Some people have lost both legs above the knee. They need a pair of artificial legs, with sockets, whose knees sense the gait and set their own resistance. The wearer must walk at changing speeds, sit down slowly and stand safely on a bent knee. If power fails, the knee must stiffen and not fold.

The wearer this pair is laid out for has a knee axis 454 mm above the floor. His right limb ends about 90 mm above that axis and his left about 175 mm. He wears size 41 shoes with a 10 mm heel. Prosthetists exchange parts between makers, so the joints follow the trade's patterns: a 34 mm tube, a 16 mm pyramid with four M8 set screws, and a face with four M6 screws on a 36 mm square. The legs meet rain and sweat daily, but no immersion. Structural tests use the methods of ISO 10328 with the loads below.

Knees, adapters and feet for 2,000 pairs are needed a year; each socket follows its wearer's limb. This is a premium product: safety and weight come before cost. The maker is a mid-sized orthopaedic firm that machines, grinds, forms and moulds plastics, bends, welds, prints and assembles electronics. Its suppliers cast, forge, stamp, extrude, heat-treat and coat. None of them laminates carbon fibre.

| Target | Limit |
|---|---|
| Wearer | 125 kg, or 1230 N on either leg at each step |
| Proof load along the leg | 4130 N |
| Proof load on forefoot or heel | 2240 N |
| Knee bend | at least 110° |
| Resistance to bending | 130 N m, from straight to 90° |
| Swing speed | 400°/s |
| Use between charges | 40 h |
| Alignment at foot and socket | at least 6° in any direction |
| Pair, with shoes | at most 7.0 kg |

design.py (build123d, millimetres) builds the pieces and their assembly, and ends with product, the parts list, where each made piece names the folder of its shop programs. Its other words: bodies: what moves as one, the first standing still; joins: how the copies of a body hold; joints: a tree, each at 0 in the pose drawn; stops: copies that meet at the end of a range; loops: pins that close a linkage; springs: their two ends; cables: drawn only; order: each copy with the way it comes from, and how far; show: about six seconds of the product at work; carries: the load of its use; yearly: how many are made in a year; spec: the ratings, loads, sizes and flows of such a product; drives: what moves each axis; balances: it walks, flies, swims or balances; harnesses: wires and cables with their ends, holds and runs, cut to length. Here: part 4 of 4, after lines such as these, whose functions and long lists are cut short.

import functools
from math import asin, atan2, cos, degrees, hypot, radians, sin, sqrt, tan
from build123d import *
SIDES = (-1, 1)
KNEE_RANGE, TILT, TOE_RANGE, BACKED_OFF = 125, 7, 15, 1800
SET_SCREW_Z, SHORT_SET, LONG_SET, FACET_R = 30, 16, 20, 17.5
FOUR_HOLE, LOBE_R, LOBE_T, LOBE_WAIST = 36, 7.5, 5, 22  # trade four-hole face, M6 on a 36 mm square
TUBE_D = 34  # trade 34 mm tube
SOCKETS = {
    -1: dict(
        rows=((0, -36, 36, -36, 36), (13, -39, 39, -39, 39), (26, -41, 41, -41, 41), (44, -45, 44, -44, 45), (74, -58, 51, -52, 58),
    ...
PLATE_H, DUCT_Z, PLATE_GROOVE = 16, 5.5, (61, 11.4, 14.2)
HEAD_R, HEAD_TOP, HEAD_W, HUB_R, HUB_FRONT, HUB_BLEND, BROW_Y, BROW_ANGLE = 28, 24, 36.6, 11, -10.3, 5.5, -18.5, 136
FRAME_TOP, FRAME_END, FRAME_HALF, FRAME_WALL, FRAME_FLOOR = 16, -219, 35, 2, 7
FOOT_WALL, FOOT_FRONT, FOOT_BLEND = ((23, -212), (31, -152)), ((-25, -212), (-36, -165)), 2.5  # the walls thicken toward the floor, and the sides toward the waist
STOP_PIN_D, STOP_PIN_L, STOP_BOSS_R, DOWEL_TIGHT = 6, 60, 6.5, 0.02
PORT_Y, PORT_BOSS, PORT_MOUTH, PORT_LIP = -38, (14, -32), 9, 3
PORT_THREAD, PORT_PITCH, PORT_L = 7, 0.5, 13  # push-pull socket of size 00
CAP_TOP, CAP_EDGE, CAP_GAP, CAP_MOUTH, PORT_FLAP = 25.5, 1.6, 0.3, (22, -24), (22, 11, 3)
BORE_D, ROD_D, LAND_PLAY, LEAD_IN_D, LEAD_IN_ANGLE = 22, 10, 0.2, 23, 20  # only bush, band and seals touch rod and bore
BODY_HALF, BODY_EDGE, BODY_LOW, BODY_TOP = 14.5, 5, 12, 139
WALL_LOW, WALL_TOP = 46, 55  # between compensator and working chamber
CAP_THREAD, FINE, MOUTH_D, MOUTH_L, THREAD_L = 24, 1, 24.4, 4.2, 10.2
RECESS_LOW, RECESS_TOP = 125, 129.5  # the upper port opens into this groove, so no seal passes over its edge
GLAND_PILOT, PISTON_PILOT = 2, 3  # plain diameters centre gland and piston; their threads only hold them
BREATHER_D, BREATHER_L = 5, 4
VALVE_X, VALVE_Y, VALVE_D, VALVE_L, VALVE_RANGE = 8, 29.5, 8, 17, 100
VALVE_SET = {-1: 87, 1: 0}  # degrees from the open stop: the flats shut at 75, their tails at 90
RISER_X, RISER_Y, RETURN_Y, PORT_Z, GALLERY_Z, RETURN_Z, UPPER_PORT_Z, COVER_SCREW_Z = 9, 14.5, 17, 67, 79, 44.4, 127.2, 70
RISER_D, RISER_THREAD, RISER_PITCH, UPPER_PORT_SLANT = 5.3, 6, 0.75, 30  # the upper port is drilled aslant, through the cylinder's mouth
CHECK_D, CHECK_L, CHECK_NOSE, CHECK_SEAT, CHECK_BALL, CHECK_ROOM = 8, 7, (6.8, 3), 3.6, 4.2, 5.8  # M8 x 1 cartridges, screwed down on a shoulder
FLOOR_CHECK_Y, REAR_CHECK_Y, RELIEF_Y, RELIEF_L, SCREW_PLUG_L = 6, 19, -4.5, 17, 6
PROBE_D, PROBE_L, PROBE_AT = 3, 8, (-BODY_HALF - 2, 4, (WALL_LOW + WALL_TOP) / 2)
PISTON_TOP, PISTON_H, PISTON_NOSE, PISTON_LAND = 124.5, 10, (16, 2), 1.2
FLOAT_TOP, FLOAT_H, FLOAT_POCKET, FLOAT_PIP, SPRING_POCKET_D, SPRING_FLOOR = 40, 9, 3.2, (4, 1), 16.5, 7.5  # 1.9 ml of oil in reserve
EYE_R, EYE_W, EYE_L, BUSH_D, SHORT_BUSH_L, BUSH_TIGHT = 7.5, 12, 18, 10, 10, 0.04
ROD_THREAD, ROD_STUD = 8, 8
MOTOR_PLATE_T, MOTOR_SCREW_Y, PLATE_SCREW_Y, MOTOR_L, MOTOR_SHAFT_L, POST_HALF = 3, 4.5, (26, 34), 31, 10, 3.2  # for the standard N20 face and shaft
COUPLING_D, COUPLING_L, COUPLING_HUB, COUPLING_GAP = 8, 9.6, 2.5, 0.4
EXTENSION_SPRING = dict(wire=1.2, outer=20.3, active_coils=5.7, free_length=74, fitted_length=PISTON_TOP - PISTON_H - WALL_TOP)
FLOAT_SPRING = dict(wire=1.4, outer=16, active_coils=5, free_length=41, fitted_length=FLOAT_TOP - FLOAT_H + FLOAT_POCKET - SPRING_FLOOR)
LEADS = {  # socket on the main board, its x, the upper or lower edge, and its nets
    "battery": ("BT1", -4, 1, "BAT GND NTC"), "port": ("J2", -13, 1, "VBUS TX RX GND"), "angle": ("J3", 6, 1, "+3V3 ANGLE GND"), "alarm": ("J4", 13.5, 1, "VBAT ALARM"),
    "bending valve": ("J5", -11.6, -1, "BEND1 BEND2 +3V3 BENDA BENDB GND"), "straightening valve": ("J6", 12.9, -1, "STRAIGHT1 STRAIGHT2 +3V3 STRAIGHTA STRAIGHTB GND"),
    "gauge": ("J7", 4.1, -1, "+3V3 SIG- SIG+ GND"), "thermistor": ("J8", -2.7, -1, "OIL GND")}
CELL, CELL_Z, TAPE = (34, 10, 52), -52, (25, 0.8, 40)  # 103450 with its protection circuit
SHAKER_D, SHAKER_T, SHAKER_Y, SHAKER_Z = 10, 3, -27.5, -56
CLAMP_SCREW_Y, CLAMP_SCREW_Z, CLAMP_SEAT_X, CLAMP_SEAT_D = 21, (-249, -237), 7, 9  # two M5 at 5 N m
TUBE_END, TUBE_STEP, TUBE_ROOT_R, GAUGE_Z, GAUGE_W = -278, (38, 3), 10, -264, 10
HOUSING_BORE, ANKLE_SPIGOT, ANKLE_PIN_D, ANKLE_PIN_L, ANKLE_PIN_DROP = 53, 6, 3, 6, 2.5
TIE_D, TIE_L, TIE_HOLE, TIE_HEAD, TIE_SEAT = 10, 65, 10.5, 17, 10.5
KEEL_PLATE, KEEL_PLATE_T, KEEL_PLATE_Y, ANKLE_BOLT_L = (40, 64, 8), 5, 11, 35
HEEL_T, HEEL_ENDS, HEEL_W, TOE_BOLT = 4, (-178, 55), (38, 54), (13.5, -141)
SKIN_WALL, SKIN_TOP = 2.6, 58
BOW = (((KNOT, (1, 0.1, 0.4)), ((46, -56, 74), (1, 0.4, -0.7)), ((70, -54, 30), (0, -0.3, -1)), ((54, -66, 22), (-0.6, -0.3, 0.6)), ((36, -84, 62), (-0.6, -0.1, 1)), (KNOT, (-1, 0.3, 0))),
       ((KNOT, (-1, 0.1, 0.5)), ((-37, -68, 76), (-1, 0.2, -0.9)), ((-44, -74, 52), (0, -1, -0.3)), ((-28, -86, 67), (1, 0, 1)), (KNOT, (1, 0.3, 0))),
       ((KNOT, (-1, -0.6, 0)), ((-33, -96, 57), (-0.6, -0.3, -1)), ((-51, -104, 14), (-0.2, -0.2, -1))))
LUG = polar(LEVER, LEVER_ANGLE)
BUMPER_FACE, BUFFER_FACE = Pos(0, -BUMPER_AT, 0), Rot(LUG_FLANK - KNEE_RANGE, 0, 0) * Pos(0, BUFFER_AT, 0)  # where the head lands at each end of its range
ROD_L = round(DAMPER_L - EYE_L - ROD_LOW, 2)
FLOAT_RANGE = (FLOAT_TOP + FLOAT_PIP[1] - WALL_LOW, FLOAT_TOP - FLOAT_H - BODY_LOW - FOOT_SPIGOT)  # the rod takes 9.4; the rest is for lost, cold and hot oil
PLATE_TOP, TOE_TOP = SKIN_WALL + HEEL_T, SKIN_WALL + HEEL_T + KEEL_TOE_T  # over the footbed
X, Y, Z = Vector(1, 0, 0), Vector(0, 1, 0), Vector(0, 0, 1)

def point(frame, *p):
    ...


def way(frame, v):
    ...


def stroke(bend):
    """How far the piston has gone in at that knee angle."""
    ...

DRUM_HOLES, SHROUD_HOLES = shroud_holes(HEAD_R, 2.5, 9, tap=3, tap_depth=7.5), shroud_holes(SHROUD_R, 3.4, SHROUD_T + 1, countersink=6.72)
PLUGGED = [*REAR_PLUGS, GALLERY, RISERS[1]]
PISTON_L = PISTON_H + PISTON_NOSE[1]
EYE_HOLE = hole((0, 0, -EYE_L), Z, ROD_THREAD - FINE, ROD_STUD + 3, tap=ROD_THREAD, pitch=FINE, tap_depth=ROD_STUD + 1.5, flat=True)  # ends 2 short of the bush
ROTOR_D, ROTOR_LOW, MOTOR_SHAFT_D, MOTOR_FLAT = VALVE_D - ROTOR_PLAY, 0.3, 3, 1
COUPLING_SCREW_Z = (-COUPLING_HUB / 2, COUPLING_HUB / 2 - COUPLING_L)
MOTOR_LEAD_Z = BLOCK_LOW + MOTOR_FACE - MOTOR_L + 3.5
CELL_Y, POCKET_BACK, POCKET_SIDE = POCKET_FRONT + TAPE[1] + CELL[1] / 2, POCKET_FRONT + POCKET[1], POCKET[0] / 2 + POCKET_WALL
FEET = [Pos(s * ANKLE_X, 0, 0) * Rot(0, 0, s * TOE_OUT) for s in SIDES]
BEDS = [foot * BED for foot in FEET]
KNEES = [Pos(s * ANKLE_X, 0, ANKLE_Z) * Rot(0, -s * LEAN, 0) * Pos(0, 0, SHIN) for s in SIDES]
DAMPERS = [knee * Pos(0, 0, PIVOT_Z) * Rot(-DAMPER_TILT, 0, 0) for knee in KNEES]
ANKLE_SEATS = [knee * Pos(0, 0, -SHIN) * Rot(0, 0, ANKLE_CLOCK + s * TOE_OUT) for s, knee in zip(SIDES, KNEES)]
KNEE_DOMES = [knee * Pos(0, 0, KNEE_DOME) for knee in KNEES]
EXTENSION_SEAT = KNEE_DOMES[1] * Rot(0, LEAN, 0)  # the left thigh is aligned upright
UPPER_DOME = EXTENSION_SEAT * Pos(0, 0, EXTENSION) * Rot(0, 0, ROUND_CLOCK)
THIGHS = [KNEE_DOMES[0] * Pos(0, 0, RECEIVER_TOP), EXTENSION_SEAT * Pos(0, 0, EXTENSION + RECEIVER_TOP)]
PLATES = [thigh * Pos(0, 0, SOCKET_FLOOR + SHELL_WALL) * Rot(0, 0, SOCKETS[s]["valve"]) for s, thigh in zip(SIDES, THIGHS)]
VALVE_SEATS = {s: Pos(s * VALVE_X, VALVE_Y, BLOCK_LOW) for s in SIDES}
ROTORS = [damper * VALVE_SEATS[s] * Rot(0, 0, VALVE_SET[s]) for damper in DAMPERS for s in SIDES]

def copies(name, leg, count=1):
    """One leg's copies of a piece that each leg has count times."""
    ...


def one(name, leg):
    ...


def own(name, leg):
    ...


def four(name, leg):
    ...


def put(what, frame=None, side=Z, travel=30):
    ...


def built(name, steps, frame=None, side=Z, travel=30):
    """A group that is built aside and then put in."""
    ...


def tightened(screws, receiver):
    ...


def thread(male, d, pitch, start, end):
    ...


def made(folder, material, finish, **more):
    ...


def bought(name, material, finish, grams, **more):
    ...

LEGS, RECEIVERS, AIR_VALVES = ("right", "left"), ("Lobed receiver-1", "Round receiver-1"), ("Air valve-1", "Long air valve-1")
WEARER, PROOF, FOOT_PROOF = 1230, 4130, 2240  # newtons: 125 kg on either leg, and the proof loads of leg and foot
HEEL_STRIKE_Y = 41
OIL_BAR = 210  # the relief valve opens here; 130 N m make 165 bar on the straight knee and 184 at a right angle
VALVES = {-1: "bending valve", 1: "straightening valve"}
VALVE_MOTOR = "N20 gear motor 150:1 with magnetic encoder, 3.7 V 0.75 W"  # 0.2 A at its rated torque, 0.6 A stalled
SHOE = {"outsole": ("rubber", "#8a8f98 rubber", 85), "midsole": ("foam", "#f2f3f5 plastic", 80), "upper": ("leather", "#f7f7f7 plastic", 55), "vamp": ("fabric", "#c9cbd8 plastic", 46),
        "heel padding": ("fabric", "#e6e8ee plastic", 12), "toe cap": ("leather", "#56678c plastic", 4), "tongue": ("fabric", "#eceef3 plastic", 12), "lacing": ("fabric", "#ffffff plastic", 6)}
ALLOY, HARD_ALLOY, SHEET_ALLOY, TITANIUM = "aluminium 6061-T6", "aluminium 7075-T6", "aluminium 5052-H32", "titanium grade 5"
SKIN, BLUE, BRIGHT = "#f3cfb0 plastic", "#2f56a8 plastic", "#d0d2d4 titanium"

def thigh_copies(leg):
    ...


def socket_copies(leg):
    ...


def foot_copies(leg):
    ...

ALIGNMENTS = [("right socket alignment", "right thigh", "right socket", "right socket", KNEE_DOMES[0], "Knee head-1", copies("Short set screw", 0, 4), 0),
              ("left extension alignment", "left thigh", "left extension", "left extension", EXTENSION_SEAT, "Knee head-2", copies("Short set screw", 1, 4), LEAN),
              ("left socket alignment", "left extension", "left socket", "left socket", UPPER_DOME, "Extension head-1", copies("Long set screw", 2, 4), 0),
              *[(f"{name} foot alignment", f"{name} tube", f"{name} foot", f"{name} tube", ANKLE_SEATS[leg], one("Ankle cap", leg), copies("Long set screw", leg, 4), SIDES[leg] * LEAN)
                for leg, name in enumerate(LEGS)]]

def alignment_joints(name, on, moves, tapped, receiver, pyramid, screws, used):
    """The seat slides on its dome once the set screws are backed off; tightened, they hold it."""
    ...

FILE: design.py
def leg_bodies(leg):
    name, rings = LEGS[leg], copies("Piston O-ring", leg, 2)
    counts = {"Damper body": 1, "Gland": 1, "Bottom cap": 1, "Assist spring": 1, "Compensator spring": 1, "Cap O-ring": 1, "Rod seal": 1, "Wiper": 1, "Small plug": len(PLUGGED), "Large plug": 1,
              "Riser plug": 1, "Check valve": 1, "Rear check valve": 1, "Relief valve": 1, "Oil thermistor": 1, "Short bush": 2, "Valve stop pin": 2,
              "Rod bush": 1, "Bottom cap screw": 4, "Breather": 1, "Valve retainer": 1, "Retainer screw": 2,
              "Fill washer": 1, "Fill screw": 1, "Valve motor": 2, "Rotor washer": 2, "Motor plate": 1, "Motor screw": 4, "Motor plate screw": 2, "Servo cover": 1, "Cover screw": 1}
    return {f"{name} thigh": thigh_copies(leg), f"{name} socket": socket_copies(leg), f"{name} foot": foot_copies(leg),
            f"{name} tube": [one(n, leg) for n in ("Sensor tube", "Strain gauges")],
            f"{name} damper": [c for n, count in counts.items() for c in copies(n, leg, count)],
            f"{name} rod": [one("Piston rod", leg), one("Piston", leg), one("Rod eye", leg), one("Bush", leg), one("Back-up ring", leg), one("Guide band", leg), rings[0]],
            f"{name} port cap": [one("Port cap", leg)],
            f"{name} floater": [one("Floating piston", leg), rings[1]],
            **{f"{name} {VALVES[s]} rotor": [*[copies(n, leg, 2)[k] for n in ("Valve rotor", "Valve O-ring", "Valve coupling", "Valve motor shaft")], *copies("Coupling screw", 2 * leg + k, 2)]
               for k, s in enumerate(SIDES)}}


def leg_joints(leg):
    name, knee, damper = LEGS[leg], KNEES[leg], DAMPERS[leg]
    axis = way(damper, Z)
    return [{"name": f"{name} knee", "type": "hinge", "on": "shins", "moves": f"{name} thigh", "at": knee.position, "axis": way(knee, -X), "range": [0, KNEE_RANGE],
             "holds_by": "load"},  # the hip swings it and the throttled oil holds it
            {"name": f"{name} damper pivot", "type": "hinge", "on": "shins", "moves": f"{name} damper", "at": damper.position, "axis": way(knee, X), "range": [-3, 7]},
            {"name": f"{name} piston", "type": "slide", "on": f"{name} damper", "moves": f"{name} rod", "at": point(damper, 0, 0, PISTON_TOP), "axis": -axis, "range": [0, stroke(KNEE_RANGE)]},
            {"name": f"{name} compensator", "type": "slide", "on": f"{name} damper", "moves": f"{name} floater", "at": point(damper, 0, 0, FLOAT_TOP), "axis": -axis,
             "range": list(FLOAT_RANGE), "holds_by": "load"},
            *[{"name": f"{name} {VALVES[s]}", "type": "hinge", "on": f"{name} damper", "moves": f"{name} {VALVES[s]} rotor", "at": point(damper * VALVE_SEATS[s], 0, 0, 6), "axis": axis,
               "range": [-VALVE_SET[s], VALVE_RANGE - VALVE_SET[s]]} for s in SIDES],
            {"name": f"{name} toe-out", "type": "hinge", "on": "shins", "moves": f"{name} tube", "at": point(knee, 0, 0, CLAMP_SCREW_Z[1]), "axis": way(knee, Z), "range": [-TOE_RANGE, TOE_RANGE],
             "holds_by": [one("Frame", leg), one("Sensor tube", leg)], "lifted": True},  # no stop: the range is what the gauges and their lead allow
            {"name": f"{name} port cap", "type": "slide", "on": "shins", "moves": f"{name} port cap", "at": point(knee, 0, PORT_Y, CAP_TOP), "axis": way(knee, Z), "range": [0, 8],
             "comes_out": True}]  # a bead keeps it in


def leg_stops(leg):
    head, floater = one("Knee head", leg), one("Floating piston", leg)
    rows = [("knee", 0, head, one("Bumper", leg)), ("knee", KNEE_RANGE, head, one("Stop buffer", leg)),
            ("compensator", FLOAT_RANGE[0], floater, one("Damper body", leg)), ("compensator", FLOAT_RANGE[1], floater, one("Bottom cap", leg)),
            *[(VALVES[s], end - VALVE_SET[s], rotor, pin) for s, rotor, pin in zip(SIDES, copies("Valve rotor", leg, 2), copies("Valve stop pin", leg, 2)) for end in (0, VALVE_RANGE)]]
    return [{"joint": f"{LEGS[leg]} {joint}", "at": at, "between": pair} for joint, at, *pair in rows]


def displaced(bend):
    """How far the rod's volume pushes the floating piston."""
    return round(stroke(bend) * (ROD_D / BORE_D) ** 2, 1)


def leg_joins(leg):
    def pairs(name, count, host, how):
        return [[c, one(host, leg), how] for c in copies(name, leg, count)]

    return [*pairs("Needle bearing", 2, "Frame", "press"), *pairs("Stop pin", 2, "Frame", "press"), *pairs("Bumper", 1, "Stop block", "glue"), *pairs("Stop buffer", 1, "Stop block", "glue"),
            *pairs("Knee cap", 1, "Frame", "snap"), *pairs("Magnet holder", 1, "Main shaft", "glue"), *pairs("Angle magnet", 1, "Magnet holder", "glue"),
            *pairs("Small plug", len(PLUGGED), "Damper body", "press"),
            *pairs("Wiper", 1, "Gland", "press"), *pairs("Rod bush", 1, "Gland", "press"), *pairs("Bush", 1, "Rod eye", "press"), *pairs("Short bush", 2, "Bottom cap", "press"),
            *pairs("Valve stop pin", 2, "Valve retainer", "press"), *pairs("Oil thermistor", 1, "Damper body", "glue"),
            *pairs("Battery", 1, "Battery tape", "glue"), *pairs("Battery tape", 1, "Carrier", "glue"), *pairs("Vibration alarm", 1, "Carrier", "glue"),  # self-adhesive, and peels off
            *pairs("Strain gauges", 1, "Sensor tube", "glue"), *pairs("Ankle pin", 1, "Ankle cap", "press"),
            *pairs("Heel wedge", 1, "Heel plate", "glue"),  # its top is free, and lifts off as the keel bends
            *pairs("End cushion", 1, "Suction plate", "glue"), [own("anchor", leg), own("socket", leg), "weld"],
            *pairs("Piston", 1, "Piston rod", "glue"), *pairs("Rod eye", 1, "Piston rod", "glue")]


def damper_order(leg):
    d, knee, name = DAMPERS[leg], KNEES[leg], LEGS[leg]
    bushes, piston_rings = copies("Short bush", leg, 2), copies("Piston O-ring", leg, 2)
    rotors = [step for rotor, ring in zip(copies("Valve rotor", leg, 2), copies("Valve O-ring", leg, 2)) for step in built(rotor.lower(), [put(rotor), put(ring, d, -Z)], d, -Z, 100)]
    motors = [put([motor, shaft], d, -Z) for motor, shaft in zip(copies("Valve motor", leg, 2), copies("Valve motor shaft", leg, 2))]
    stem_screws, shaft_screws = ([put(copies("Coupling screw", k, 2)[end], ROTORS[k], Y) for k in (2 * leg, 2 * leg + 1)] for end in (0, 1))
    return [put(one("Damper body", leg)), put(one("Check valve", leg), d, Z, 110), put(one("Relief valve", leg), d, Z, 110),
            put(one("Rear check valve", leg), d, Y), put(one("Large plug", leg), d, Y), put(one("Riser plug", leg), d), put(one("Oil thermistor", leg), d, -X),
            *[put(c, d, -Vector(h["along"])) for c, h in zip(copies("Small plug", leg, len(PLUGGED)), PLUGGED)],
            *built(f"{name} floating piston", [put(one("Floating piston", leg)), put(piston_rings[1], d)], d, -Z, 45), put(one("Compensator spring", leg), d, -Z, 45),
            *built(f"{name} bottom cap", [put(one("Bottom cap", leg)), put(bushes[0], d, -X), put(bushes[1], d, X)], d, -Z, 45), put(copies("Bottom cap screw", leg, 4), d, -Z, 45),
            put(one("Assist spring", leg), d, Z, 110),
            *built(f"{name} piston and rod", [put(one("Piston", leg)), put(one("Guide band", leg), d, -Z), put(piston_rings[0], d), put(one("Back-up ring", leg), d), put(one("Piston rod", leg), d)], d, Z, 45),
            *built(f"{name} gland", [put(one("Gland", leg)), put(one("Rod seal", leg), d, -Z), put(one("Rod bush", leg), d, -Z), put(one("Wiper", leg), d), put(one("Cap O-ring", leg), d, -Z)], d, Z, 90),
            *built(f"{name} rod eye", [put(one("Rod eye", leg)), put(one("Bush", leg), d, X)], d),
            *rotors, put(copies("Rotor washer", leg, 2), d, -Z, 80),
            *built(f"{name} retainer", [put(one("Valve retainer", leg)), put(copies("Valve stop pin", leg, 2), d)], d, -Z, 80), put(copies("Retainer screw", leg, 2), d, -Z, 80),
            # Filled under vacuum, rod out. A setting screw through the bottom cap's vent holds the floating piston as drawn until the fill screw is tight.
            put(one("Fill washer", leg), d, Y), put(one("Fill screw", leg), d, Y),
            put(one("Breather", leg), d, -Z), put(copies("Valve coupling", leg, 2), d, -Z, 80), *stem_screws,
            *built(f"{name} servos", [put(one("Motor plate", leg)), *motors, put(copies("Motor screw", leg, 4), d)], d, -Z, 100), put(copies("Motor plate screw", leg, 2), d, -Z, 80), *shaft_screws,
            put(one("Knee head", leg), knee, Z, 60), put(one("Upper pin", leg), knee, X, 50), put(copies("Pin clip", leg, 2)[0], knee, Y)]


def knee_order(leg):
    k, d, name = KNEES[leg], DAMPERS[leg], LEGS[leg]
    electronics = [put(one("Carrier", leg)), put(one("Battery tape", leg), k, Y), put(one("Battery", leg), k, Y), put(one("Vibration alarm", leg), k, X), put(one("Main board", leg), k, Y), put(copies("Board screw", leg, 2), k, Y)]
    adapter = [put(one("Sensor tube", leg)), put(one("Strain gauges", leg), k, Z, 60), put(one("Collar", leg), k, Z, 80)]
    stops = [put(one("Stop block", leg)), put(one("Bumper", leg), k * BUMPER_FACE), put(one("Stop buffer", leg), k * BUFFER_FACE)]
    swung_in = {"turn": {"at": k.position, "axis": way(k, -X), "angle": 115}}
    return [put(one("Frame", leg)), *[put(b, k, X * s) for b, s in zip(copies("Needle bearing", leg, 2), SIDES)],
            put(one("Charging socket", leg), k),
            *built(f"{name} electronics", electronics, k, Y, 90), put(copies("Carrier screw", leg, 2), k, Y, 80),
            put(one("Angle board", leg), k, X), put(copies("Angle board screw", leg, 2), k, X),
            *built(f"{name} tube adapter", adapter, k, -Z, 50), put(copies("Clamp screw", leg, 2), k, X, 50),
            put(one("Electronics cover", leg), k, Y, 80), put(copies("Electronics cover screw", leg, 2), k, Y, 80),
            *built(f"{name} stops", stops, k, Y, 70), put(copies("Stop pin", leg, 2), k, -X, 80), put(one("Head cover", leg), k) | swung_in,
            *built(f"{name} damper and head", damper_order(leg), k, Y, 90), put(copies("Thrust washer", leg, 2), k, -Z + Y * 2, 60),
            *built(f"{name} shaft", [put(one("Main shaft", leg)), put(one("Magnet holder", leg), k, X), put(one("Angle magnet", leg), k, X)], k, -X, 80), put(copies("Shaft screw", leg, 2), k, Y, 40),
            put(one("Lower pin", leg), k, X, 80), put(copies("Pin clip", leg, 2)[1], k, -Y), put(copies("Head cover screw", leg, 2), k, -Vector(SHROUD_HOLES[0]["along"])),
            put(one("Servo cover", leg), d, Y, 40), put(one("Cover screw", leg), d, Y), put(one("Knee cap", leg), k, Z, 170), put(one("Port cap", leg), k)]


def foot_order(leg):
    foot, bed = FEET[leg], BEDS[leg]
    return [put(one("Ankle cap", leg)), put(one("Ankle pin", leg), foot, Y), put(one("Ankle housing", leg), foot, -Z), put(one("Tie bolt", leg), foot, -Z, 90),
            put(one("Keel", leg), foot, -Z), put(one("Keel plate", leg), foot, -Z), put(copies("Ankle bolt", leg, 4), foot, -Z, 60),
            put(one("Heel wedge", leg), foot, -Z), put(one("Heel plate", leg), bed, -Z), put(copies("Toe bolt", leg, 2), bed, -Z),
            put(copies("Toe washer", leg, 2), bed), put(copies("Toe nut", leg, 2), bed),
            put(own("foot shell", leg), bed, -Y, 280), put([own(part, leg) for part in SHOE], bed, -Y, 280)]  # shell and shoe stretch over the heel as they go on


def socket_order(leg):
    thigh = THIGHS[leg]
    return [put(own("socket", leg)), put(own("anchor", leg), thigh, Z, 440), put(own("inner shell", leg), thigh, SOCKETS[SIDES[leg]]["draw"], 440),
            *built(f"{LEGS[leg]} suction plate", [put(one("Suction plate", leg)), put(one("Plate O-ring", leg), thigh)], thigh, Z, 440),
            put(four("socket spacer", leg), thigh, -Z), put(own("end plate", leg), thigh, -Z), put(RECEIVERS[leg], thigh, -Z), put(four("socket screw", leg), thigh, -Z, 60),
            put(one("Air valve gasket", leg), PLATES[leg], X), put(AIR_VALVES[leg], PLATES[leg], X), put(one("End cushion", leg), thigh, Z, 440)]


def leg_order(leg):
    name = LEGS[leg]
    steps = [*built(f"{name} foot", foot_order(leg), FEET[leg], X * SIDES[leg], 100), *built(f"{name} knee unit", knee_order(leg), KNEES[leg], Z, 40),
             *tightened(copies("Long set screw", leg, 4), ANKLE_SEATS[leg])]
    if leg == 0:
        return [*steps, *built("right socket", socket_order(leg), THIGHS[leg]), *tightened(copies("Short set screw", leg, 4), KNEE_DOMES[leg])]
    extension = [put("Extension head-1"), put("Extension tube-1", EXTENSION_SEAT, -Z, 45), put("Extension pin-1", UPPER_DOME, Y, 45)]
    return [*steps, *built("extension", extension, EXTENSION_SEAT), *tightened(copies("Short set screw", leg, 4), EXTENSION_SEAT),
            *built("left socket", socket_order(leg), THIGHS[leg]), *tightened(copies("Long set screw", 2, 4), UPPER_DOME)]

def leg_harnesses(leg):
    """Each unit has its own lead, which plugs into the main board"""
    k, d, name = KNEES[leg], DAMPERS[leg], LEGS[leg]

    def unit(copy, frame, at, out, row, by="lead", pitch=1):
        return {"on": copy, "by": by, "at": point(frame, *at), "out": way(frame, out), "row": way(frame, row), "pitch": pitch}

    def lead(kind, end, after, through, wire, colours, amps, cover="twisted", plugged=None, holds=None):
        ref, *_, nets = LEADS[kind]
        plug = {"board": one("Main board", leg), "ref": ref} | ({"after": plugged} if plugged else {})
        return {"name": f"{name.capitalize()} {kind} lead", "after": after, "ends": {"unit": end, "board": plug},
                "holds": holds or {}, "runs": [{"via": ["unit", *[point(k, *p) if isinstance(p, tuple) else p for p in through], "board"], "cover": cover}],
                "wires": [[net, f"unit.{pin}", f"board.{pin}", f"{wire} {colour}", amps] for pin, (net, colour) in enumerate(zip(nets.split(), colours.split()), 1)]}

    fitted, wall = copies("Carrier screw", leg, 2)[1], POCKET_SIDE
    held_off = one("Head cover", leg)  # the damper's leads are plugged while it is held behind the frame
    return [lead("battery", unit(one("Battery", leg), k, (-6, CELL_Y + 4, CELL_Z - CELL[2] / 2), -Z, X, pitch=1.25), copies("Board screw", leg, 2)[1], [14, (-5, -22, -82.5)], "AWG28 silicone", "red black yellow", 0.6),
            lead("alarm", unit(one("Vibration alarm", leg), k, (wall + SHAKER_T / 2, SHAKER_Y, SHAKER_Z - SHAKER_D / 2), -Z, Y), copies("Board screw", leg, 2)[1], [31, (19.5, -22, -75)], "AWG32 PTFE", "red blue", 0.08),
            lead("port", unit(one("Charging socket", leg), k, (0, PORT_Y, FRAME_TOP - PORT_L), -Z, X, "solder", 1.3), one("Charging socket", leg),
                 [112, (0, PORT_Y, -17), (-10, -36, -21.5), (-21.5, -30, -29), (-21.5, -24, -55), (-16, -19.7, -72)], "AWG30 silicone", "red white green black", 0.6, plugged=fitted),
            lead("angle", {"board": one("Angle board", leg), "ref": "J1"}, copies("Angle board screw", leg, 2)[1], [26, (23.5, -2, -27), "wall", 65, (28, -16.5, -66), (20, -19.7, -71), (9, -19.7, -77)],
                 "AWG30 silicone", "red white black", 0.01, holds={"wall": {"by": "tape", "on": one("Frame", leg), "at": point(k, FOOT_WALL[1][0] - 1.4, -6, -42), "along": way(k, -Z)}}),
            lead("gauge", unit(one("Strain gauges", leg), k, (TUBE_D / 2, 0, GAUGE_Z), -X, Y), copies("Clamp screw", leg, 2)[1],
                 [124, (5, -1, -257), (1, -9, -215), (3, -19, -198)], "AWG32 PTFE", "red white green black", 0.01, "sleeve"),
            lead("thermistor", unit(one("Oil thermistor", leg), d, PROBE_AT, -X, Y), held_off,
                 [80, (-21, 3, -150), (-20, -10, -173), (-10, -19.5, -175)], "AWG32 PTFE", "white black", 0.01),
            *[lead(VALVES[s], unit(motor, d, (s * (VALVE_X + 5), VALVE_Y, MOTOR_LEAD_Z), X * s, Y), held_off,
                   [100, (s * 22, 22, -178), (s * 24, 2, -160), (s * 19, -16, -173)], "AWG30 silicone", "red white blue green yellow black", 0.6, "sleeve")
              for s, motor in zip(SIDES, copies("Valve motor", leg, 2))]]


def oil_ways(leg):
    """From each chamber through its valve to the gallery."""
    valves = [(f"{LEGS[leg]} {VALVES[s]}", VALVE_SET[s], inlet) for s, inlet in zip(SIDES, ((-VALVE_X, 14, PORT_Z), (RISER_X, RISER_Y, UPPER_PORT_Z - 10)))]
    return [{"of": "hydraulic oil", "bar": OIL_BAR, "in": point(DAMPERS[leg], *inlet), "out": point(DAMPERS[leg], 0, VALVE_Y, GALLERY_Z),
             "open": {valve: -drawn}, "shut": {valve: VALVE_RANGE - drawn}, "bore": 0.8} for valve, drawn, inlet in valves]


def leg_loads(leg):
    """Along the leg, on forefoot and heel, on the limb's end, the oil's pressure and the socket's suction."""
    knee, bed, thigh = KNEES[leg], BEDS[leg], THIGHS[leg]
    return [{"on": one("Knee head", leg), "newtons": PROOF, "way": way(knee, -Z), "at": point(knee, 0, 0, HEAD_TOP)},
            {"on": RECEIVERS[leg], "newtons": PROOF, "way": way(thigh, -Z), "at": point(thigh, 0, -FOUR_HOLE / 2, 0)},
            {"on": one("Keel", leg), "newtons": FOOT_PROOF, "way": Z, "at": point(bed, 0, TOE_BOLT[1], PLATE_TOP)},
            {"on": one("Heel plate", leg), "newtons": FOOT_PROOF, "way": Z, "at": point(bed, 0, HEEL_STRIKE_Y, SKIN_WALL)},
            {"on": one("Suction plate", leg), "newtons": WEARER, "way": way(thigh, -Z), "at": point(PLATES[leg], 0, 0, PLATE_H)},
            {"in": one("Damper body", leg), "bar": OIL_BAR}, {"in": own("inner shell", leg), "bar": -0.3}]


def gait(leg, bend, bending=None, straightening=None):
    name = LEGS[leg]
    valves = {f"{name} {VALVES[s]}": angle - VALVE_SET[s] for s, angle in zip(SIDES, (bending, straightening)) if angle is not None}
    return {f"{name} knee": bend, f"{name} compensator": displaced(bend), **valves}


product = {
    "name": "Pair of above-knee prostheses with processor-controlled hydraulic knees",
    "yearly": 2000,  # pairs' worth of knees, adapters and feet; each socket is formed over its wearer's own model
    "pieces": {
        "Right socket": made("right_socket", "PP", SKIN),
        "Left socket": made("left_socket", "PP", SKIN),
        "Right anchor": made("right_anchor", "PP", SKIN),
        "Left anchor": made("left_anchor", "PP", SKIN),
        "Right end plate": made("right_end_plate", HARD_ALLOY, "#8c8a86 anodised aluminium"),
        "Left end plate": made("left_end_plate", HARD_ALLOY, "#8c8a86 anodised aluminium"),
        "Right inner shell": made("right_inner_shell", "LDPE", "#b4c0cb plastic", flexible=True),
        "Left inner shell": made("left_inner_shell", "LDPE", "#b4c0cb plastic", flexible=True),
        "Suction plate": made("suction_plate", ALLOY, "aluminium"),
        "Plate O-ring": {"bought": "ORING 61x2", "material": "rubber NBR"},
        "End cushion": made("end_cushion", "foam", "#d8d8d4 plastic"),
        "Air valve": bought("one-way expulsion valve M6 with release button, 7 mm neck", "acetal (POM)", "#8d97a6 plastic", 4, threads=[thread(True, 6, 1, 0, -9)]),
        "Long air valve": bought("one-way expulsion valve M6 with release button, 16 mm neck", "acetal (POM)", "#8d97a6 plastic", 4.5, threads=[thread(True, 6, 1, 0, -9)]),
        "Air valve gasket": bought("flat rubber sealing washer 6 x 9 x 1.5", "rubber NBR", "black rubber", 0.1),
        "Lobed receiver": made("lobed_receiver", TITANIUM, BRIGHT),
        "Right socket screw": {"bought": "ISO10642 M6x30"},
        "Right socket spacer": bought("aluminium spacer sleeve 10 x 6.4 x 13", ALLOY, "aluminium", 1.6),
        "Round receiver": made("round_receiver", HARD_ALLOY, "#4cc2d4 anodised aluminium"),
        "Left socket screw": {"bought": "ISO4762 M6x35"},
        "Left socket spacer": bought("aluminium spacer sleeve 10 x 6.4 x 13", ALLOY, "aluminium", 1.6),
        "Extension tube": made("extension_tube", TITANIUM, BRIGHT),
        "Extension head": made("extension_head", TITANIUM, BRIGHT),
        "Extension pin": bought("slotted spring pin 4 x 35, to ISO 8752", "spring steel", "blackened steel", 2.2),
        "Short set screw": {"bought": f"ISO4026 M8x{SHORT_SET}", "finish": "blackened steel"},
        "Long set screw": {"bought": f"ISO4026 M8x{LONG_SET}", "finish": "blackened steel"},
        "Knee head": made("knee_head", TITANIUM, BRIGHT),
        "Head cover": made("head_cover", SHEET_ALLOY, "#e8e6df paint"),
        "Head cover screw": {"bought": "ISO10642 M3x8"},
        "Main shaft": made("main_shaft", "bearing steel 100Cr6", "steel"),
        "Shaft screw": {"bought": "ISO4026 M5x5"},
        "Magnet holder": made("magnet_holder", "brass C360", "brass"),
        "Angle magnet": {"bought": "MAGNET 6x2.5"},  # magnetised across its diameter
        "Frame": made("frame", "aluminium A356", "#6f6d66 paint"),
        "Needle bearing": bought("full-complement drawn-cup needle bearing HN1210, 12 x 16 x 10", "bearing steel 100Cr6", "steel", 5.3),
        "Thrust washer": bought("polymer thrust washer 12 x 22 x 1.5", "acetal (POM)", "dark grey plastic", 0.6),
        "Bumper": made("bumper", "TPU", "#b02a2a rubber"),
        "Stop block": made("stop_block", HARD_ALLOY, "aluminium"),
        "Stop pin": bought(f"hardened dowel pin {STOP_PIN_D} x {STOP_PIN_L}, to ISO 8734", "bearing steel 100Cr6", "steel", 13),
        "Stop buffer": made("stop_buffer", "TPU", "#b02a2a rubber"),
        "Knee cap": made("knee_cap", "TPU", BLUE),
        "Charging socket": bought("keyed four-pole push-pull panel socket, size 00, M7 x 0.5, 30 V 2 A", "brass C360", "chrome", 3, threads=[thread(True, PORT_THREAD, PORT_PITCH, 0, -8)]),
        "Port cap": bought("dust plug with flap, for a 9 mm hole", "rubber NBR", "#d9dde2 rubber", 0.7),
        "Upper pin": made("upper_pin", "stainless steel 420", "stainless steel"),
        "Lower pin": made("lower_pin", "stainless steel 420", "stainless steel"),
        "Pin clip": {"bought": "DIN6799 6"},
        "Damper body": made("damper_body", HARD_ALLOY, "#8c8a86 anodised aluminium", threads=[thread(False, CAP_THREAD, FINE, BODY_TOP - MOUTH_L, RECESS_TOP)]),
        "Gland": made("gland", HARD_ALLOY, "#8c8a86 anodised aluminium", threads=[thread(True, CAP_THREAD, FINE, -MOUTH_L, -THREAD_L)]),
        "Rod bush": made("rod_bush", "phosphor bronze", "bronze"),
        "Bottom cap": made("bottom_cap", HARD_ALLOY, "#8c8a86 anodised aluminium"),
        "Bottom cap screw": {"bought": "ISO4762 M3x10"},
        "Breather": bought("screw-in breather M5 with water-repellent filter membrane", "stainless steel 303", "stainless steel", 1.5, threads=[thread(True, BREATHER_D, 0.8, 0, -BREATHER_L)]),
        "Piston rod": made("piston_rod", "hardened shaft steel", "chrome", threads=[thread(True, ROD_THREAD, FINE, -2, -ROD_STUD), thread(True, ROD_THREAD, FINE, ROD_L + 2, ROD_L + ROD_STUD)]),
        "Piston": made("piston", HARD_ALLOY, "aluminium", threads=[thread(False, ROD_THREAD, FINE, -PISTON_PILOT, -PISTON_L)]),
        "Rod eye": made("rod_eye", "alloy steel 42CrMo4", "zinc steel", threads=[thread(False, ROD_THREAD, FINE, -EYE_L, EYE_HOLE["tap_depth"] - EYE_L)]),
        "Bush": bought("wrapped bush with PTFE lining 8 x 10 x 12, to ISO 3547", "phosphor bronze", "bronze", 2.6),
        "Short bush": bought("wrapped bush with PTFE lining 8 x 10 x 10, to ISO 3547", "phosphor bronze", "bronze", 2.2),
        "Floating piston": made("floating_piston", "acetal (POM)", "white plastic"),
        "Assist spring": made("assist_spring", "spring steel", "steel"),
        "Compensator spring": made("compensator_spring", "spring steel", "steel"),
        "Cap O-ring": {"bought": "ORING 22x1.5", "material": "rubber NBR"},
        "Piston O-ring": {"bought": "ORING 19x1.8", "material": "rubber NBR"},
        "Back-up ring": bought("split PTFE back-up ring 19 x 22 x 1.4", "PTFE", "white plastic", 0.3, flexible=True),
        "Guide band": bought("split guide band of bronze-filled PTFE 19 x 22, for a 2.5 groove", "PTFE", "#6b5a3c plastic", 0.7, flexible=True),
        "Rod seal": bought("polyurethane U-cup rod seal 10 x 15 x 3, 400 bar", "TPU", "#2a7ab0 rubber", 0.3),
        "Wiper": bought("rod wiper 10 x 14 x 3", "rubber NBR", "black rubber", 0.3),
        "Small plug": bought("expander sealing plug 4 mm, 350 bar", "stainless steel 303", "stainless steel", 0.3),
        "Large plug": bought("socket screw plug M8 x 1 x 6 with sealing coat", "stainless steel 303", "stainless steel", 1.6, threads=[thread(True, CHECK_D, FINE, 0, -SCREW_PLUG_L)]),
        "Riser plug": bought("socket screw plug M6 x 0.75 x 6 with sealing coat", "stainless steel 303", "stainless steel", 0.9, threads=[thread(True, RISER_THREAD, RISER_PITCH, 0, -SCREW_PLUG_L)]),
        **{name: bought(kind, "stainless steel 303", "stainless steel", grams, threads=[thread(True, CHECK_D, FINE, CHECK_L, CHECK_NOSE[1])]) for name, kind, grams in (
            ("Check valve", "screw-in check valve M8 x 1, free from its nose, 5 l/min, 500 bar", 1.4),
            ("Rear check valve", "screw-in check valve M8 x 1, free toward its nose, 5 l/min, 500 bar", 1.4),
            ("Relief valve", f"screw-in pressure relief valve M8 x 1, set to {OIL_BAR} bar", 3.5))},
        "Oil thermistor": bought("NTC thermistor probe 3 x 8, 10 kohm, with leads", "brass C360", "brass", 0.3),
        "Fill washer": bought("copper sealing washer DIN 7603 A 5 x 9 x 1", "copper", "copper", 0.4),
        "Fill screw": {"bought": "ISO7380 M5x6"},
        "Valve rotor": made("valve_rotor", "stainless steel 420", "stainless steel"),
        "Valve O-ring": {"bought": "ORING 5x1.5", "material": "rubber NBR"},
        "Rotor washer": bought("PTFE thrust washer 3.1 x 4.7 x 0.3", "PTFE", "white plastic", 0.01),  # keeps the oil's thrust off the gear head
        "Valve motor": bought(VALVE_MOTOR, "steel DC01", "zinc steel", 11,
                              threads=[thread(False, 1.6, 0.35, (0, s * MOTOR_SCREW_Y, 0), (0, s * MOTOR_SCREW_Y, -2.6)) for s in SIDES]),
        "Valve motor shaft": bought(VALVE_MOTOR, "stainless steel 303", "stainless steel", 1),
        "Valve coupling": bought("Oldham coupling 8 x 9.6, bores 3, 0.5 N m", ALLOY, "aluminium", 1,
                                 threads=[thread(False, 2, 0.4, (0, COUPLING_D / 2, z), (0, MOTOR_SHAFT_D / 2, z)) for z in COUPLING_SCREW_Z]),
        "Coupling screw": {"bought": "ISO4026 M2x3"},
        "Valve retainer": made("valve_retainer", ALLOY, "aluminium"),
        "Retainer screw": {"bought": "ISO4762 M2x8"},
        "Motor plate": made("motor_plate", ALLOY, "aluminium"),
        "Valve stop pin": bought("slotted spring pin 1.5 x 5, to ISO 8752", "spring steel", "blackened steel", 0.05),
        "Motor screw": {"bought": "ISO4762 M1.6x5"},
        "Motor plate screw": {"bought": "ISO4762 M2.5x25"},
        "Servo cover": made("servo_cover", "PC-ABS", "#2b2d31 plastic"),
        "Cover screw": {"bought": "ISO7380 M3x6"},
        "Carrier": made("carrier", "PC-ABS", "#2b2d31 plastic"),
        "Carrier screw": {"bought": "ISO7380 M3x6"},
        "Battery": bought("lithium-ion cell 103450, 3.7 V 1800 mAh, with protection circuit and thermistor", ALLOY, "#3d6fb5 plastic", 38),
        "Battery tape": bought("double-sided foam tape 25 x 40 x 0.8", "foam", "#d8d8d4 plastic", 0.4),
        "Vibration alarm": bought("coin vibration motor 10 x 3, 3 V 0.2 W", "stainless steel 304", "stainless steel", 1),
        "Main board": made("main_board", "FR4", "green plastic"),
        "Board screw": {"bought": "TAPPING 2.2x6.5"},
        "Electronics cover": made("electronics_cover", "PC-ABS", "#2b2d31 plastic"),
        "Electronics cover screw": {"bought": "TAPPING 2.2x13"},
        "Angle board": made("angle_board", "FR4", "green plastic"),
        "Angle board screw": {"bought": "ISO7045 M2x5"},
        "Clamp screw": {"bought": "ISO4762 M5x16"},
        "Sensor tube": made("sensor_tube", HARD_ALLOY, "aluminium"),
        "Strain gauges": bought("foil strain gauge bridge, four grids of 1000 ohm on a sealed band", "PET", "#c98a2b plastic", 1),
        "Collar": made("collar", "PC-ABS", BLUE),
        "Ankle cap": made("ankle_cap", TITANIUM, BRIGHT),
        "Ankle pin": bought(f"slotted spring pin {ANKLE_PIN_D} x {ANKLE_PIN_L}, to ISO 8752", "spring steel", "blackened steel", 0.2),
        "Tie bolt": {"bought": f"ISO4762 M{TIE_D}x{TIE_L} 10.9"},
        "Ankle housing": made("ankle_housing", HARD_ALLOY, "#24479a anodised aluminium"),
        "Keel plate": made("keel_plate", HARD_ALLOY, "#222222 anodised aluminium"),
        "Ankle bolt": {"bought": f"ISO10642 M6x{ANKLE_BOLT_L} 10.9"},
        "Keel": made("keel", HARD_ALLOY, "#222222 anodised aluminium"),
        "Heel plate": made("heel_plate", HARD_ALLOY, "#222222 anodised aluminium"),
        "Heel wedge": made("heel_wedge", "TPU", "black rubber"),
        "Toe bolt": {"bought": "ISO10642 M5x20"},
        "Toe washer": {"bought": "ISO7089 M5"},
        "Toe nut": {"bought": "ISO7040 M5"},
        "Right foot shell": made("right_foot_shell", "silicone", "#e8c39e rubber"),
        "Left foot shell": made("left_foot_shell", "silicone", "#e8c39e rubber"),
        **{f"{leg.capitalize()} {part}": bought(f"running shoe, size 41, {leg}", *look) for leg in LEGS for part, look in SHOE.items()},
    },
    "bodies": {"shins": ["Frame-1", "Frame-2"], **leg_bodies(0), **leg_bodies(1), "left extension": ["Extension tube-1", "Extension head-1", "Extension pin-1"],
               **{screw.lower(): [screw] for *_, screws, _ in ALIGNMENTS for screw in screws}},
    "joins": [*leg_joins(0), *leg_joins(1), ["Extension head-1", "Extension tube-1", "glue"], *[["Extension pin-1", host, "press"] for host in ("Extension tube-1", "Extension head-1")]],
    "joints": [*leg_joints(0), *leg_joints(1), *[joint for row in ALIGNMENTS for joint in alignment_joints(*row)]],
    "stops": [*leg_stops(0), *leg_stops(1)],
    "loops": [{"between": [f"{name} rod", f"{name} thigh"], "at": point(knee, 0, *LUG), "axis": way(knee, X)} for name, knee in zip(LEGS, KNEES)],
    "springs": [{"copy": one(spring, leg), "from": [f"{name} damper", point(DAMPERS[leg], 0, 0, z)], "to": [f"{name} {body}", point(DAMPERS[leg], 0, 0, z + size["fitted_length"])]}
                for leg, name in enumerate(LEGS) for spring, body, z, size in (("Assist spring", "rod", WALL_TOP, EXTENSION_SPRING), ("Compensator spring", "floater", SPRING_FLOOR, FLOAT_SPRING))],
    "drives": [{"joint": f"{name} {VALVES[s]}", "by": [copies(n, leg, 2)[k] for n in ("Valve motor", "Valve motor shaft")], "rated": 0.035, "peak": 0.12, "speed": 600, "brake": False}
               for leg, name in enumerate(LEGS) for k, s in enumerate(SIDES)],
    # Rails of each knee: VBUS, 5 V 0.6 A from the charging socket (port lead) through the resettable fuse F2 and the diode D4 to the charger U5,
    # clamped by D3; TX and RX reach U1 through 1 kohm each, and are clamped by D5 and D6; VBAT, 3.7 V from the protected cell (battery lead) through the 1 A fuse;
    # 3.3 V 25 mA from U2. On VBAT: the valve motors by U3 (valve leads) and the alarm by Q1 (alarm lead). On 3.3 V, read by U1: the motors' encoders (valve leads),
    # the angle sensor (angle lead), the oil's thermistor (thermistor lead), and the gauges through U4 (gauge lead).
    # After each reset the processor runs the rotors in turn against their shut stops, until the encoder stands still, and counts from there.
    # The last test of each knee, also after a motor is changed, proves that each motor sits on its own valve: with only J5's valve shut, it resists bending and straightens freely.
    # There is no stop button: when the cell runs low or drops out, or the oil is too hot, the processor sets the bending valve stiff and warns,
    # and the gear heads hold it there. C12 keeps VBAT up for this: it gives 0.3 A s, and the move takes 0.04.
    "harnesses": [*leg_harnesses(0), *leg_harnesses(1)],
    "cables": [{"d": 3, "finish": "#ffffff plastic", "through": [["shins", point(bed, -s * x, y, z), way(bed, (-s * u, v, w))] for (x, y, z), (u, v, w) in loop]}
               for s, bed in zip(SIDES, BEDS) for loop in BOW],  # the bows of the laces
    "balances": True,
    "order": [*built("right leg", leg_order(0)), *built("left leg", leg_order(1), Pos(), X, 200)],
    "show": [
        {"move": gait(0, 0, bending=10), "seconds": 0.3},
        {"move": gait(0, 65), "seconds": 0.6},
        {"move": gait(0, 0, 87, 68) | gait(1, 0, bending=10), "seconds": 0.6},
        {"move": gait(1, 65), "seconds": 0.6},
        {"move": gait(1, 0, 87, 68), "seconds": 0.6},
        {"move": gait(0, 90, 85, 0) | gait(1, 90, 85, 0), "seconds": 1.5},
        {"move": gait(0, KNEE_RANGE, 0) | gait(1, KNEE_RANGE, 0), "seconds": 0.7},
        {"move": gait(0, 0, 87) | gait(1, 0, 87), "seconds": 1.4},
    ],
    "carries": [{"on": [own("socket", leg)], "newtons": WEARER} for leg in (0, 1)],
    "spec": {"grams": 7000, "volts": 3.7, "run_hours": 40,
             "loads": [*leg_loads(0), *leg_loads(1)],
             "flows": [flow for leg in (0, 1) for flow in oil_ways(leg)]},
}
